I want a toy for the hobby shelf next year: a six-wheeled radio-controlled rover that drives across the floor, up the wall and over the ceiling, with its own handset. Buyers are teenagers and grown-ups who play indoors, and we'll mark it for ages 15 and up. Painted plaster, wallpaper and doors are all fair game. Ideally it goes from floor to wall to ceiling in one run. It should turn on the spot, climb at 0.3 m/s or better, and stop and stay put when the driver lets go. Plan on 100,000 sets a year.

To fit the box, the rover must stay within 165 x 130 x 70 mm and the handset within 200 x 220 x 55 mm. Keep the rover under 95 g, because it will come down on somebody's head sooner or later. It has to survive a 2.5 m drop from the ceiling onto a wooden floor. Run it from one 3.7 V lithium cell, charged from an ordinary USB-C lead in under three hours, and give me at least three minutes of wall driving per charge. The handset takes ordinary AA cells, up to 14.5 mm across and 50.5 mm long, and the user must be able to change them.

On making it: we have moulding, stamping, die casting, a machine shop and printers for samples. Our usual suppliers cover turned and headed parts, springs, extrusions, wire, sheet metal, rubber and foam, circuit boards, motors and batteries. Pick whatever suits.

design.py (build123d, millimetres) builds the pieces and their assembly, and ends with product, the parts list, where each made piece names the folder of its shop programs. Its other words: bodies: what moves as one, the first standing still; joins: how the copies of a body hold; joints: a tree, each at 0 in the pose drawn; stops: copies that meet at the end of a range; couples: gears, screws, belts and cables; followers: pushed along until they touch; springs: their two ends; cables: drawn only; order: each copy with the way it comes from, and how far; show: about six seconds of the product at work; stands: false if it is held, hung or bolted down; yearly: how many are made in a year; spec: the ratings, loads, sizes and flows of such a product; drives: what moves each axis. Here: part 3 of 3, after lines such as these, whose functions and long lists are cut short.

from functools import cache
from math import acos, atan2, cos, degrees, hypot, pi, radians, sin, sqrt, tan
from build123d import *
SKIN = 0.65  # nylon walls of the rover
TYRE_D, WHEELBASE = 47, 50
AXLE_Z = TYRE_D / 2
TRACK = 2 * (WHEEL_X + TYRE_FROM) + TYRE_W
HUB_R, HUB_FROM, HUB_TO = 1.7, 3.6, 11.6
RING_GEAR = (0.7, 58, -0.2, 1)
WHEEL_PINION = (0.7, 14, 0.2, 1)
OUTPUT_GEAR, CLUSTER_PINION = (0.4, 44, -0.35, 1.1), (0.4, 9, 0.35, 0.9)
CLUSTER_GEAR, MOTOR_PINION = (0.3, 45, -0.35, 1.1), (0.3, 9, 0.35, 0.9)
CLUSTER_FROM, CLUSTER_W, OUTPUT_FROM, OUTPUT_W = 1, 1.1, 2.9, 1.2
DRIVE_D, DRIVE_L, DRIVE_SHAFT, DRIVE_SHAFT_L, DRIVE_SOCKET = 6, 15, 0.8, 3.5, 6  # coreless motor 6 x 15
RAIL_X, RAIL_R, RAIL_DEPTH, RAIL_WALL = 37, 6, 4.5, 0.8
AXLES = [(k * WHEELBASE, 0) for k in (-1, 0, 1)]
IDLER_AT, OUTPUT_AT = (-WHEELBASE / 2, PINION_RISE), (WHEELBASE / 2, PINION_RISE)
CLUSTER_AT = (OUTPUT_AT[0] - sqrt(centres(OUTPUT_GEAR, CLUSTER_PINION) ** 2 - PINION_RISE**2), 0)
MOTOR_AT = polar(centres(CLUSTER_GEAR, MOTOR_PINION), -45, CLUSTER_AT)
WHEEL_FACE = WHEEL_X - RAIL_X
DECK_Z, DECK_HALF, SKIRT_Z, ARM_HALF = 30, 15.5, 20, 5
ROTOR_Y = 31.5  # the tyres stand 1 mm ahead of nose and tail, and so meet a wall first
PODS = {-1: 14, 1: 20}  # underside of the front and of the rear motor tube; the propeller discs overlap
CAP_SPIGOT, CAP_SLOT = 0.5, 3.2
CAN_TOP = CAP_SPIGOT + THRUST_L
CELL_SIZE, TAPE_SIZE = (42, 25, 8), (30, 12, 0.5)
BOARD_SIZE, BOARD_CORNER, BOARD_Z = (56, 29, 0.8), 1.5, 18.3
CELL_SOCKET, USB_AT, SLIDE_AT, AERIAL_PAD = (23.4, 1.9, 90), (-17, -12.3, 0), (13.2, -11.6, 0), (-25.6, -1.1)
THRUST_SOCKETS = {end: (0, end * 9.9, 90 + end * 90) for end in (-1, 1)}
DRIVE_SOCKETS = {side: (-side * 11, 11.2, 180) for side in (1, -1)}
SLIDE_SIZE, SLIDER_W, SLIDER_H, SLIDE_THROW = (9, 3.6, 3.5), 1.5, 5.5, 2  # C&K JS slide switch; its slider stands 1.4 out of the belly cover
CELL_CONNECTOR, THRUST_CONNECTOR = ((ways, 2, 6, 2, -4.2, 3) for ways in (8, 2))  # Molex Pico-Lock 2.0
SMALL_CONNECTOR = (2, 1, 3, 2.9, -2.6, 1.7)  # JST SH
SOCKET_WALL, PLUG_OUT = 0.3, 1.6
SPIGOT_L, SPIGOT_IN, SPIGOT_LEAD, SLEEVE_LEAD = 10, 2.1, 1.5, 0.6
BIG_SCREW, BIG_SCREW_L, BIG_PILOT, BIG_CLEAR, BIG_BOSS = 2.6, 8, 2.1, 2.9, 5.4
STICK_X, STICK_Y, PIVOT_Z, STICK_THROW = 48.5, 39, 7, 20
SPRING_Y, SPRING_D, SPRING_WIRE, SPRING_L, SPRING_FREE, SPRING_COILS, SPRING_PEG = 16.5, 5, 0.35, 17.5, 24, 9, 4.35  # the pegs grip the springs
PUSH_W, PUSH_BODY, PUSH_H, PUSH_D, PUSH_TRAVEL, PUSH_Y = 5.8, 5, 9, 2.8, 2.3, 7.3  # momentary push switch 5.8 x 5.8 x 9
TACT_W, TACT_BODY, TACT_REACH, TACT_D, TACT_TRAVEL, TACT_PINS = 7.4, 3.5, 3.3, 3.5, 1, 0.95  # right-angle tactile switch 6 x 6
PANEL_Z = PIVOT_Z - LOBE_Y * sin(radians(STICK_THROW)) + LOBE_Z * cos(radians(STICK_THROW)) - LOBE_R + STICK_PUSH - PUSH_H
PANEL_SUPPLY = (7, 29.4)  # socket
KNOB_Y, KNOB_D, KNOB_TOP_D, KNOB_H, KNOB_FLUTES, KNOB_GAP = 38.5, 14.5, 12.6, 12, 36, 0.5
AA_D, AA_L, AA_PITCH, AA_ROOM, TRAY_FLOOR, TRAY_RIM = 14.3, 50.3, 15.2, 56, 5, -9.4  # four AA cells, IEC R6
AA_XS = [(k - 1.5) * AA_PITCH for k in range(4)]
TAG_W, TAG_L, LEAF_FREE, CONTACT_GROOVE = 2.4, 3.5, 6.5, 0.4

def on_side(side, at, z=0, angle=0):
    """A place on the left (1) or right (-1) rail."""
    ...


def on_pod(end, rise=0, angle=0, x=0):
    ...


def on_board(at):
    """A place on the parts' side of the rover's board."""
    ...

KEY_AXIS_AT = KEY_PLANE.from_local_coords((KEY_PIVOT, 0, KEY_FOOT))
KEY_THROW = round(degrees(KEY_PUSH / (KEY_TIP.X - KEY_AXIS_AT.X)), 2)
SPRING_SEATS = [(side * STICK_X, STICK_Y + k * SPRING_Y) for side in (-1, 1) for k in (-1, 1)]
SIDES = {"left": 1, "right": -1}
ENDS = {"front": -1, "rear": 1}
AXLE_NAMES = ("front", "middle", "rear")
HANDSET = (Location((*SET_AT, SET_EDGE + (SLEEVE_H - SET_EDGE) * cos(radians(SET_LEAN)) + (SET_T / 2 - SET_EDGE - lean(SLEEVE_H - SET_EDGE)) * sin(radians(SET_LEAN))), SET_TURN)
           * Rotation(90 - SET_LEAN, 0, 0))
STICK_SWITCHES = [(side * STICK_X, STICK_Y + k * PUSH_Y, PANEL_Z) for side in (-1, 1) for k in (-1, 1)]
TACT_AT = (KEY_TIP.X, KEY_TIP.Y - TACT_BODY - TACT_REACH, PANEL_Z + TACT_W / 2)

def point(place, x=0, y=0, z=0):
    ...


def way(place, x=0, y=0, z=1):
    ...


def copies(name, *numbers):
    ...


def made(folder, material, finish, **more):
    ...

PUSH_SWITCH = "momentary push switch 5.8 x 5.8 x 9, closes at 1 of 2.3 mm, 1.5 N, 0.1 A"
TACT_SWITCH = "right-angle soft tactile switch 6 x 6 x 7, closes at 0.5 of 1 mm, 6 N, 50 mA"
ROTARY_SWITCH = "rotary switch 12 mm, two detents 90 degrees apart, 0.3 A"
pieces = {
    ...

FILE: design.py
    "Centring spring": made("centring_spring", "stainless steel 304", "stainless steel"),
    "Knob": made("knob", "ABS", "#39393b plastic"),
    "Shoulder key": made("shoulder_key", "ABS", "#2a2a2b plastic"),
    "Handset board": made("handset_board", "FR4", "green"),
    "End contact": made("end_contact", "phosphor bronze", "nickel", flexible=True),
    "Bridge contact": made("bridge_contact", "phosphor bronze", "nickel", flexible=True),
    "Stick switch": {"bought": PUSH_SWITCH, "material": "plastic", "finish": "black plastic", "grams": 0.3},
    "Stick plunger": {"bought": PUSH_SWITCH, "material": "plastic", "finish": "white plastic", "grams": 0.06},
    "Key switch": {"bought": TACT_SWITCH, "material": "plastic", "finish": "black plastic", "grams": 0.4},
    "Key plunger": {"bought": TACT_SWITCH, "material": "plastic", "finish": "black plastic", "grams": 0.06},
    "Power switch": {"bought": ROTARY_SWITCH, "material": "plastic", "finish": "black plastic", "grams": 2},
    "Power shaft": {"bought": ROTARY_SWITCH, "material": "plastic", "finish": "black plastic", "grams": 1},
    "Lamp": {"bought": "orange LED 3 mm on a 17 mm spacer, 2 V 20 mA", "material": "plastic", "finish": "#4a2412 plastic", "grams": 0.3},
    "AA cell": {"bought": "CELL AA"},
    "Handset screw": {"bought": f"TAPPING {BIG_SCREW}x{BIG_SCREW_L}"},
    "Sleeve screw": {"bought": "countersunk tapping screw 2.6 x 8", "material": "steel", "finish": "blackened steel", "grams": 0.3,
                     "threads": [{"male": True, "d": BIG_SCREW, "pitch": -1.1, "from": [0, 0, -1.2], "to": [0, 0, -BIG_SCREW_L]}]},
}

HANDSET_FIXED = ["Rear shell-1", "Front shell-1", "Sleeve-1", "Handset board-1", "Key switch-1", "Power switch-1", "Lamp-1", "Sleeve screw-1", "Small socket-3", "Small plug-3", *copies("Stick switch", 1, 2, 3, 4),
                 *copies("Centring spring", 1, 2, 3, 4), *copies("End contact", 1, 2), *copies("Bridge contact", 1, 2, 3), *copies("AA cell", 1, 2, 3, 4), *copies("Handset screw", *range(1, 10))]
ROVER_FIXED = [*[f"{name}-1" for name in ("Chassis", "Belly cover", "Cage", "Grille", "Nose strip", "Left rail", "Right rail", "Left gear cover", "Right gear cover", "Front motor", "Rear motor",
                                          "Foam tape", "Pouch cell", "Rover board", "Cell pad", "Cell socket", "Cell plug", "USB socket", "Slide switch")],
               *[f"{name}-{n}" for name in ("Idler pin", "Dowel", "Drive motor", "Motor cap", "Thrust socket", "Thrust plug", "Small socket", "Small plug", "Long screw") for n in (1, 2)],
               *copies("Stub pin", *range(1, 7)), *copies("Short screw", *range(1, 15))]

RUN, SPIN = 200, 360
bodies = {"handset": HANDSET_FIXED, "chassis": ROVER_FIXED}
joints = [{"name": "rover", "type": "turn-slide", "on": "handset", "moves": "chassis", "at": [0, 0, AXLE_Z], "axis": [0, -1, 0], "about": [0, 0, 1],
           "range": {"slide": [0, RUN], "turn": [0, SPIN]}, "after": {"rover.slide": RUN}, "loose": True}]
joins, couples, drives, cables, order, springs, followers, stops = [], [], [], [], [], [], [], []


def hinge(name, parts, at, axis, on="chassis", **more):
    bodies[name] = parts
    joints.append({"name": name, "type": "hinge", "on": on, "moves": name, "at": at, "axis": axis, **more})


def mesh(follower, driver, follower_gear, driver_gear, between):
    couples.append({"follows": follower, "drive": driver, "ratio": -driver_gear[1] / follower_gear[1], "between": between})


def lead(colour, d, stations, body="chassis", place=Location()):
    cables.append({"d": d, "finish": f"{colour} plastic", "through": [[body, point(place, *at), way(place, *Vector(to).normalized())] for at, to in stations]})


def put(parts, direction, travel):
    return {"put": parts, "from": direction, "travel": travel}


# Wheel drives: 0.6 mNm at stall through 101 to 1 at 60% gives 36 mNm, and 13 mNm at 160 rpm; a wall asks 10 mNm of each side.
# The train does not lock itself: with a stick released on a wall, the controller reads the tilt and feeds that side up to 0.1 A, which holds it.
for n, (name, side) in enumerate(SIDES.items(), 1):
    rail, cover, out = f"{name.title()} rail-1", f"{name.title()} gear cover-1", [side, 0, 0]
    wheels, idler, pinion_copy = copies("Wheel", *range(3 * n - 2, 3 * n + 1)), f"Wheel pinion-{2 * n - 1}", f"Wheel pinion-{2 * n}"
    for k, axle in enumerate(AXLE_NAMES):
        m = 3 * n - 2 + k
        hinge(f"{name} {axle} wheel", [f"Wheel-{m}", f"Tyre-{m}"], point(on_side(side, AXLES[k], WHEEL_FACE + HUB_FROM + 3)), [1, 0, 0])
        joins += [[f"Tyre-{m}", f"Wheel-{m}", "press"], [f"Stub pin-{m}", rail, "press"]]
    hinge(f"{name} idler", [idler], point(on_side(side, IDLER_AT, WHEEL_FACE + 1)), [1, 0, 0])
    hinge(f"{name} output", [f"Output gear-{n}", f"Output shaft-{n}", pinion_copy], point(on_side(side, OUTPUT_AT, OUTPUT_FROM)), [1, 0, 0])
    hinge(f"{name} cluster", [f"Cluster gear-{n}"], point(on_side(side, CLUSTER_AT, OUTPUT_FROM)), [1, 0, 0])
    hinge(f"{name} rotor", [f"Drive rotor-{n}", f"Motor pinion-{n}"], point(on_side(side, MOTOR_AT)), [1, 0, 0])
    mesh(f"{name} idler", f"{name} middle wheel", WHEEL_PINION, RING_GEAR, [idler, wheels[1]])
    mesh(f"{name} front wheel", f"{name} idler", RING_GEAR, WHEEL_PINION, [wheels[0], idler])
    mesh(f"{name} output", f"{name} middle wheel", WHEEL_PINION, RING_GEAR, [pinion_copy, wheels[1]])
    mesh(f"{name} rear wheel", f"{name} output", RING_GEAR, WHEEL_PINION, [wheels[2], pinion_copy])
    mesh(f"{name} cluster", f"{name} output", CLUSTER_PINION, OUTPUT_GEAR, [f"Cluster gear-{n}", f"Output gear-{n}"])
    mesh(f"{name} rotor", f"{name} cluster", MOTOR_PINION, CLUSTER_GEAR, [f"Motor pinion-{n}", f"Cluster gear-{n}"])
    drives.append({"joint": f"{name} middle wheel", "by": [f"Drive motor-{n}", f"Drive rotor-{n}"], "rated": 0.013, "peak": 0.036, "speed": 960})
    joins += [[f"Idler pin-{n}", rail, "press"], [f"Dowel-{n}", rail, "press"], [f"Drive motor-{n}", rail, "press"], [f"Motor pinion-{n}", f"Drive rotor-{n}", "press"],
              [f"Output gear-{n}", f"Output shaft-{n}", "press"], [pinion_copy, f"Output shaft-{n}", "press"]]
    order += [
        {"group": f"{name} motor", "steps": [{"put": [f"Drive motor-{n}", f"Drive rotor-{n}"]}, put([f"Motor pinion-{n}"], out, 6)]},
        {"group": f"{name} output", "steps": [{"put": [f"Output gear-{n}"]}, put([f"Output shaft-{n}"], out, 10)]},
        {"group": f"{name} drive", "steps": [{"put": [rail]}, put([f"Dowel-{n}"], out, 10), put([f"@{name} motor"], [-side, 0, 0], 14), put([f"Cluster gear-{n}"], out, 10),
                                             put([f"@{name} output"], out, 10), put([cover], out, 10), put([f"Short screw-{n}"], out, 10), put([pinion_copy], out, 8),
                                             put([idler], out, 8), put([f"Idler pin-{n}"], out, 12)]},
        *[{"group": f"wheel {m}", "steps": [{"put": [f"Wheel-{m}"]}, put([f"Tyre-{m}"], out, 14)]} for m in range(3 * n - 2, 3 * n + 1)],
    ]

# Thrust units: one motor of each hand, both with plus on way 1 of their plugs. Deck and cage cost a tenth of the thrust, and the near wall gives back a twentieth.
# At full power, with a hot winding and 60 milliohm in cell and leads, each gives 76 gf at 28,200 rpm, 3.4 mNm and 5.3 A: 144 gf in all for 83 g.
# A cell at 3.65 V still gives 136 gf, enough for a wall whose friction is 0.6; then the red lamp calls the rover off the wall.
# The controller reads the tilt, and gives full power only for the seconds that a corner takes; the one from a wall up to a ceiling needs a friction of 1.05.
# On a wall it holds 25,400 rpm (62 gf, 2.8 mNm, 4.4 A), enough for a friction of 0.7: each motor then loses 4.1 W at 15 K/W, and settles at 87 C, or near 109 C if the windows' bars cut the cooling by their share of the area: to be tested.
# On floor and ceiling it runs slower. A propeller that stays slow is taken as jammed, and is switched off within 0.1 s.
# A finger can reach the blades between the bars and from below. Marking the toy for ages 15 and up doesn't mend that: guards are still to be drawn and tested.
for name, end in ENDS.items():
    propeller, motor, rotor = (f"{name.title()} {part}-1" for part in ("propeller", "motor", "rotor"))
    hinge(f"{name} propeller", [propeller, rotor], point(on_pod(end, CAN_TOP)), [0, 0, end])
    drives.append({"joint": f"{name} propeller", "by": [motor, rotor], "rated": 0.0037, "peak": 0.0047, "speed": 169000})
    joins += [[motor, "Chassis-1", "press"], [propeller, rotor, "press"]]

# Rover's board: each plug with its socket, and the way that it comes from
PLUGS = [(f"{kind} plug-{n}", f"{kind} socket-{n}", way(on_board(at), 0, -1, 0))
         for kind, places in (("Cell", [CELL_SOCKET]), ("Thrust", THRUST_SOCKETS.values()), ("Small", DRIVE_SOCKETS.values())) for n, at in enumerate(places, 1)]
ON_BOARD = [socket for _, socket, _ in PLUGS] + ["USB socket-1"]
joins += [[plug, socket, "press"] for plug, socket, _ in PLUGS] + [[part, "Rover board-1", "solder"] for part in ON_BOARD + ["Slide switch-1"]] + [["Cell pad-1", "Rover board-1", "glue"]]
bodies["rover switch"] = ["Slider-1"]
joints.append({"name": "rover switch", "type": "slide", "on": "chassis", "moves": "rover switch", "at": point(on_board(SLIDE_AT), z=SLIDE_SIZE[2]), "axis": way(on_board(SLIDE_AT), 1, 0, 0),
               "range": [0, SLIDE_THROW], "holds_by": ["Slide switch-1", "Slider-1"]})
joins += [["Foam tape-1", "Chassis-1", "glue"], ["Pouch cell-1", "Foam tape-1", "glue"], ["Nose strip-1", "Cage-1", "stake"], ["Grille-1", "Cage-1", "snap"]]

ABOVE, BELOW = [0, 0, 1], [0, 0, -1]
order += [
    {"group": "cage", "steps": [{"put": ["Cage-1"]}, put(["Nose strip-1"], [0, -1, 0], 25)]},
    {"group": "rover board", "steps": [{"put": ["Rover board-1"]}, put(ON_BOARD, BELOW, 6), put(["Slide switch-1", "Slider-1"], BELOW, 6), put(["Cell pad-1"], ABOVE, 6)]},
    {"put": ["Chassis-1"]},
    *[put([f"{name} motor-1", f"{name} rotor-1"], BELOW, 36) for name in ("Front", "Rear")],
    put(copies("Motor cap", 1, 2), BELOW, 12), put(copies("Short screw", 11, 12, 13, 14), BELOW, 12),
    *[step for n, (name, side) in enumerate(SIDES.items(), 1) for step in (put([f"@{name} drive"], [side, 0, 0], 25), put([f"Short screw-{2 + n}", f"Long screw-{n}"], [side, 0, 0], 14))],
    put(["Foam tape-1"], BELOW, 18), put(["Pouch cell-1"], BELOW, 18), put(["@rover board"], BELOW, 14),
    *[put([plug], direction, 6) for plug, _, direction in PLUGS[::-1]],  # the cell is plugged in last
    put(["Belly cover-1"], BELOW, 12), put(copies("Short screw", 5, 6), BELOW, 14),
    put(["Front propeller-1"], ABOVE, 15), put(["Rear propeller-1"], ABOVE, 12), put(["@cage"], ABOVE, 35),
    put(copies("Short screw", 7, 8), [1, 0, 0], 12), put(copies("Short screw", 9, 10), [-1, 0, 0], 12), put(["Grille-1"], ABOVE, 12),
    *[step for m in range(1, 7) for out in [[1 if m < 4 else -1, 0, 0]] for step in (put([f"@wheel {m}"], out, 18), put([f"Stub pin-{m}"], out, 16))],
]

# Handset
FRONT, BACK, ACROSS, UPRIGHT, DOWNWARD = (way(HANDSET, *v) for v in ((0, 0, 1), (0, 0, -1), (1, 0, 0), (0, 1, 0), (0, -1, 0)))


def button(name, part, at, axis, travel, pusher):
    bodies[name] = [part]
    joints.append({"name": name, "type": "slide", "on": "handset", "moves": name, "at": at, "axis": axis, "range": [-travel, 0]})
    followers.append({"joint": name, "between": [part, pusher], "toward": 1})


for n, (name, side) in enumerate((("left", -1), ("right", 1)), 1):
    stick = f"{name} stick"
    hinge(stick, [f"Rocker-{n}", f"Stick cap-{n}"], point(HANDSET, side * STICK_X, STICK_Y, PIVOT_Z), ACROSS, "handset", range=[-STICK_THROW, STICK_THROW])
    joins.append([f"Stick cap-{n}", f"Rocker-{n}", "press"])
    stops += [{"joint": stick, "at": at, "between": [f"Rocker-{n}", "Front shell-1"]} for at in (-STICK_THROW, STICK_THROW)]
    for m, sense in ((2 * n - 1, "reverse"), (2 * n, "forward")):
        x, y = SPRING_SEATS[m - 1]
        springs.append({"copy": f"Centring spring-{m}", "from": ["handset", point(HANDSET, x, y, PIVOT_Z - SPRING_L)], "to": [stick, point(HANDSET, x, y, PIVOT_Z)]})
        button(f"{name} {sense} switch", f"Stick plunger-{m}", point(HANDSET, *STICK_SWITCHES[m - 1]), FRONT, PUSH_TRAVEL, f"Rocker-{n}")
        joins.append([f"Stick switch-{m}", "Handset board-1", "solder"])
hinge("climb key", ["Shoulder key-1"], point(HANDSET, *KEY_AXIS_AT), BACK, "handset", range=[0, KEY_THROW])
button("climb switch", "Key plunger-1", point(HANDSET, *TACT_AT), UPRIGHT, TACT_TRAVEL, "Shoulder key-1")
stops += [{"joint": "climb key", "at": at, "between": ["Shoulder key-1", shell]} for at, shell in ((0, "Front shell-1"), (KEY_THROW, "Rear shell-1"))]
hinge("power knob", ["Knob-1", "Power shaft-1"], point(HANDSET, 0, KNOB_Y, PIVOT_Z), BACK, "handset", range=[0, 90], holds_by=["Power switch-1", "Power shaft-1"])
joins += [["Knob-1", "Power shaft-1", "press"], ["Small plug-3", "Small socket-3", "press"], *[[part, "Handset board-1", "solder"] for part in ("Key switch-1", "Power switch-1", "Lamp-1", "Small socket-3")],
          *[[part, "Rear shell-1", "press"] for part in copies("End contact", 1, 2) + copies("Bridge contact", 1, 2, 3)]]  # the contacts' barbs bite into their grooves
order += [
    {"group": "handset board", "steps": [{"put": ["Handset board-1"]}, *[put([f"Stick switch-{m}", f"Stick plunger-{m}"], FRONT, 10) for m in (1, 2, 3, 4)],
                                         put(["Key switch-1", "Key plunger-1"], FRONT, 10), put(["Power switch-1", "Power shaft-1"], FRONT, 10), put(["Lamp-1", "Small socket-3"], FRONT, 10)]},
    {"group": "handset back", "steps": [
        {"put": ["Rear shell-1"]}, put(copies("End contact", 1, 2) + copies("Bridge contact", 1, 2, 3), BACK, 28), put(["@handset board"], FRONT, 20),
        put(copies("Handset screw", 6, 7, 8, 9), FRONT, 25), put(["Small plug-3"], DOWNWARD, 6), put(["Knob-1"], FRONT, 15)]},
    # the front shell lies on its face: rockers and key rest in their bearings, the springs stand on the rockers' pegs, and the back and its screws come from above
    {"group": "handset", "steps": [
        {"put": ["Front shell-1"]}, put(copies("Rocker", 1, 2), BACK, 30), put(copies("Centring spring", 1, 2, 3, 4), BACK, 25), put(["Shoulder key-1"], BACK, 20),
        put(["@handset back"], BACK, 35), put(copies("Handset screw", *range(1, 6)), BACK, 32), put(copies("Stick cap", 1, 2), FRONT, 15),
        put(copies("AA cell", 1, 2, 3, 4), BACK, 25), put(["Sleeve-1"], DOWNWARD, 75), put(["Sleeve screw-1"], BACK, 14)]},
    put(["@handset"], ABOVE, 100),
]

# Leads, each of which ends in a plug
NORTH, SOUTH, EAST, WEST = (0, 1, 0), (0, -1, 0), (1, 0, 0), (-1, 0, 0)
LEAD_DROP, LEAD_BEND, SLACK, SLACK_BEND = 4.8, 3.8, 3.5, 3


def plug_way(place, connector, number):
    """Where a lead enters a plug, and its direction there."""
    ways, pitch, _, high, mouth, _ = connector
    return point(place, (number - (ways + 1) / 2) * pitch, mouth - PLUG_OUT, high / 2), way(place, 0, 1, 0)


for number, colour, d in ((1, "red", 1.2), (2, "red", 1.2), (3, "red", 1.2), (4, "white", 0.8), (6, "black", 1.2), (7, "black", 1.2), (8, "black", 1.2)):
    (x, y, z), inward = plug_way(on_board(CELL_SOCKET), CELL_CONNECTOR, number)
    top = z + 2 * LEAD_BEND
    lead(colour, d, [((-CELL_SIZE[0] / 2, y, top), WEST), ((x, y, top), WEST), ((x - LEAD_BEND, y, z + LEAD_BEND), BELOW), ((x, y, z), inward)])
for end, colours in ((-1, ("red", "blue")), (1, ("white", "black"))):
    for number, colour in enumerate(colours, 1):
        (x, y, z), inward = plug_way(on_board(THRUST_SOCKETS[end]), THRUST_CONNECTOR, number)
        start, tail = (0.9 * x, end * (ROTOR_Y - 1.5)), PODS[end] + CAP_SPIGOT
        lead(colour, 1.2, [((*start, tail), BELOW), ((*start, tail - LEAD_DROP + LEAD_BEND), BELOW), ((start[0], start[1] - end * LEAD_BEND, tail - LEAD_DROP), inward), ((x, y, z), inward)])
for number, colour in ((1, "red"), (2, "black")):
    for side in SIDES.values():
        (x, y, z), inward = plug_way(on_board(DRIVE_SOCKETS[side]), SMALL_CONNECTOR, number)
        start = MOTOR_AT[0] - 1.6 * (abs(x) - abs(DRIVE_SOCKETS[side][0]))
        lead(colour, 0.7, [((side * (RAIL_X - DRIVE_L), start, z), (-side, 0, 0)), ((x + side * SLACK_BEND, start + SLACK, z), (-side, 0, 0)), ((x, start + SLACK - SLACK_BEND, z), SOUTH), ((x, y, z), inward)])
    (x, y, z), inward = plug_way(Location((*PANEL_SUPPLY, PANEL_Z)), SMALL_CONNECTOR, number)
    tag_x, tag_z = AA_XS[0 if number == 1 else -1], TRAY_FLOOR + TAG_L - 0.6
    lead(colour, 0.8, [((tag_x, -SPIGOT_L, tag_z), NORTH), ((tag_x, -4, tag_z), NORTH), ((x, y - 5, z), NORTH), ((x, y, z), inward)], "handset", HANDSET)

# The rover's aerial comes soldered to its board; with its track it is a quarter wave, and it is fed at one end only
AERIAL_AT, AERIAL_Z, AERIAL_BEND = point(on_board((*AERIAL_PAD, 0)), z=-BOARD_SIZE[2]), 24, 3
lead("grey", 0.7, [(AERIAL_AT, ABOVE), ((AERIAL_AT[0] + AERIAL_BEND, AERIAL_AT[1], AERIAL_Z), EAST), ((AERIAL_AT[0] + 2 * AERIAL_BEND, AERIAL_AT[1] + AERIAL_BEND, AERIAL_Z), NORTH),
                   ((AERIAL_AT[0] + 2 * AERIAL_BEND, DECK_HALF - SKIN, AERIAL_Z), NORTH)])

def driving(run, spin, left, right, turns):
    wheels = {f"{name} middle wheel": round(degrees(run / AXLE_Z) - side * spin * TRACK / TYRE_D, 1) for name, side in SIDES.items()}
    return {"rover.slide": run, "rover.turn": spin, **wheels, "left stick": -left * STICK_THROW, "right stick": -right * STICK_THROW, "front propeller": 360 * turns, "rear propeller": 360 * turns}


product = {
    "name": "Six-wheeled wall-climbing RC toy rover with handset",
    "yearly": 100000,
    "pieces": pieces,
    "bodies": bodies,
    "joins": joins,
    "joints": joints,
    "stops": stops,
    "couples": couples,
    "followers": followers,
    "springs": springs,
    "drives": drives,
    "stands": False,
    # Rover rails: the cell gives 3.7 V, 7.7 A on a wall (for three and a half minutes) and 11 A in a corner, through three red and three black 1.2 mm leads and an eight-way plug.
    # The slide switch feeds a 3.3 V, 0.25 A regulator for controller, radio, tilt sensor, three lamps and the logic of both H-bridges.
    # USB-C gives 5 V to a charger of 0.3 A that lights the red lamp; it reads the cell's thermistor through the white lead, and waits while the cell is hot.
    # Each thrust motor (4.4 A, 5.3 A at most, started softly) hangs on a low-side transistor with a diode, and a divider that gives its speed, by two 1.2 mm leads and a 6.5 A plug.
    # Each drive motor (0.16 A, 0.43 A stalled, ramped) hangs on a 1.8 A H-bridge chip with dead time and current limit, by two 0.7 mm leads and a 1 A plug.
    # Handset rails: four AA cells give 6 V, 30 mA, through two 0.8 mm leads and a plug; a diode and the rotary switch feed a 3.3 V regulator. Its aerial is a track.
    # There is no brake, encoder or stop button. With the slide switch off, the H-bridges sleep and resistors hold both transistors off.
    "cables": cables,
    "order": order,
    "show": [
        {"move": {"climb key": KEY_THROW, **driving(0, 0, 0, 0, 1)}, "seconds": 0.6},
        {"move": {"climb key": 0, **driving(0, 0, 1, 1, 2)}, "seconds": 0.4},
        {"move": driving(RUN, 0, 1, 1, 7), "seconds": 1.5},
        {"move": driving(RUN, 0, -1, 1, 8), "seconds": 0.3},
        {"move": driving(RUN, SPIN, -1, 1, 15), "seconds": 2.1},
        {"move": driving(RUN, SPIN, -1, -1, 16), "seconds": 0.3},
        {"move": driving(0, SPIN, -1, -1, 21), "seconds": 1.5},
        {"move": {"power knob": 90, "rover switch": SLIDE_THROW, **driving(0, SPIN, 0, 0, 22)}, "seconds": 0.8},
    ],
    "spec": {"grams": 350, "volts": 3.7},
}
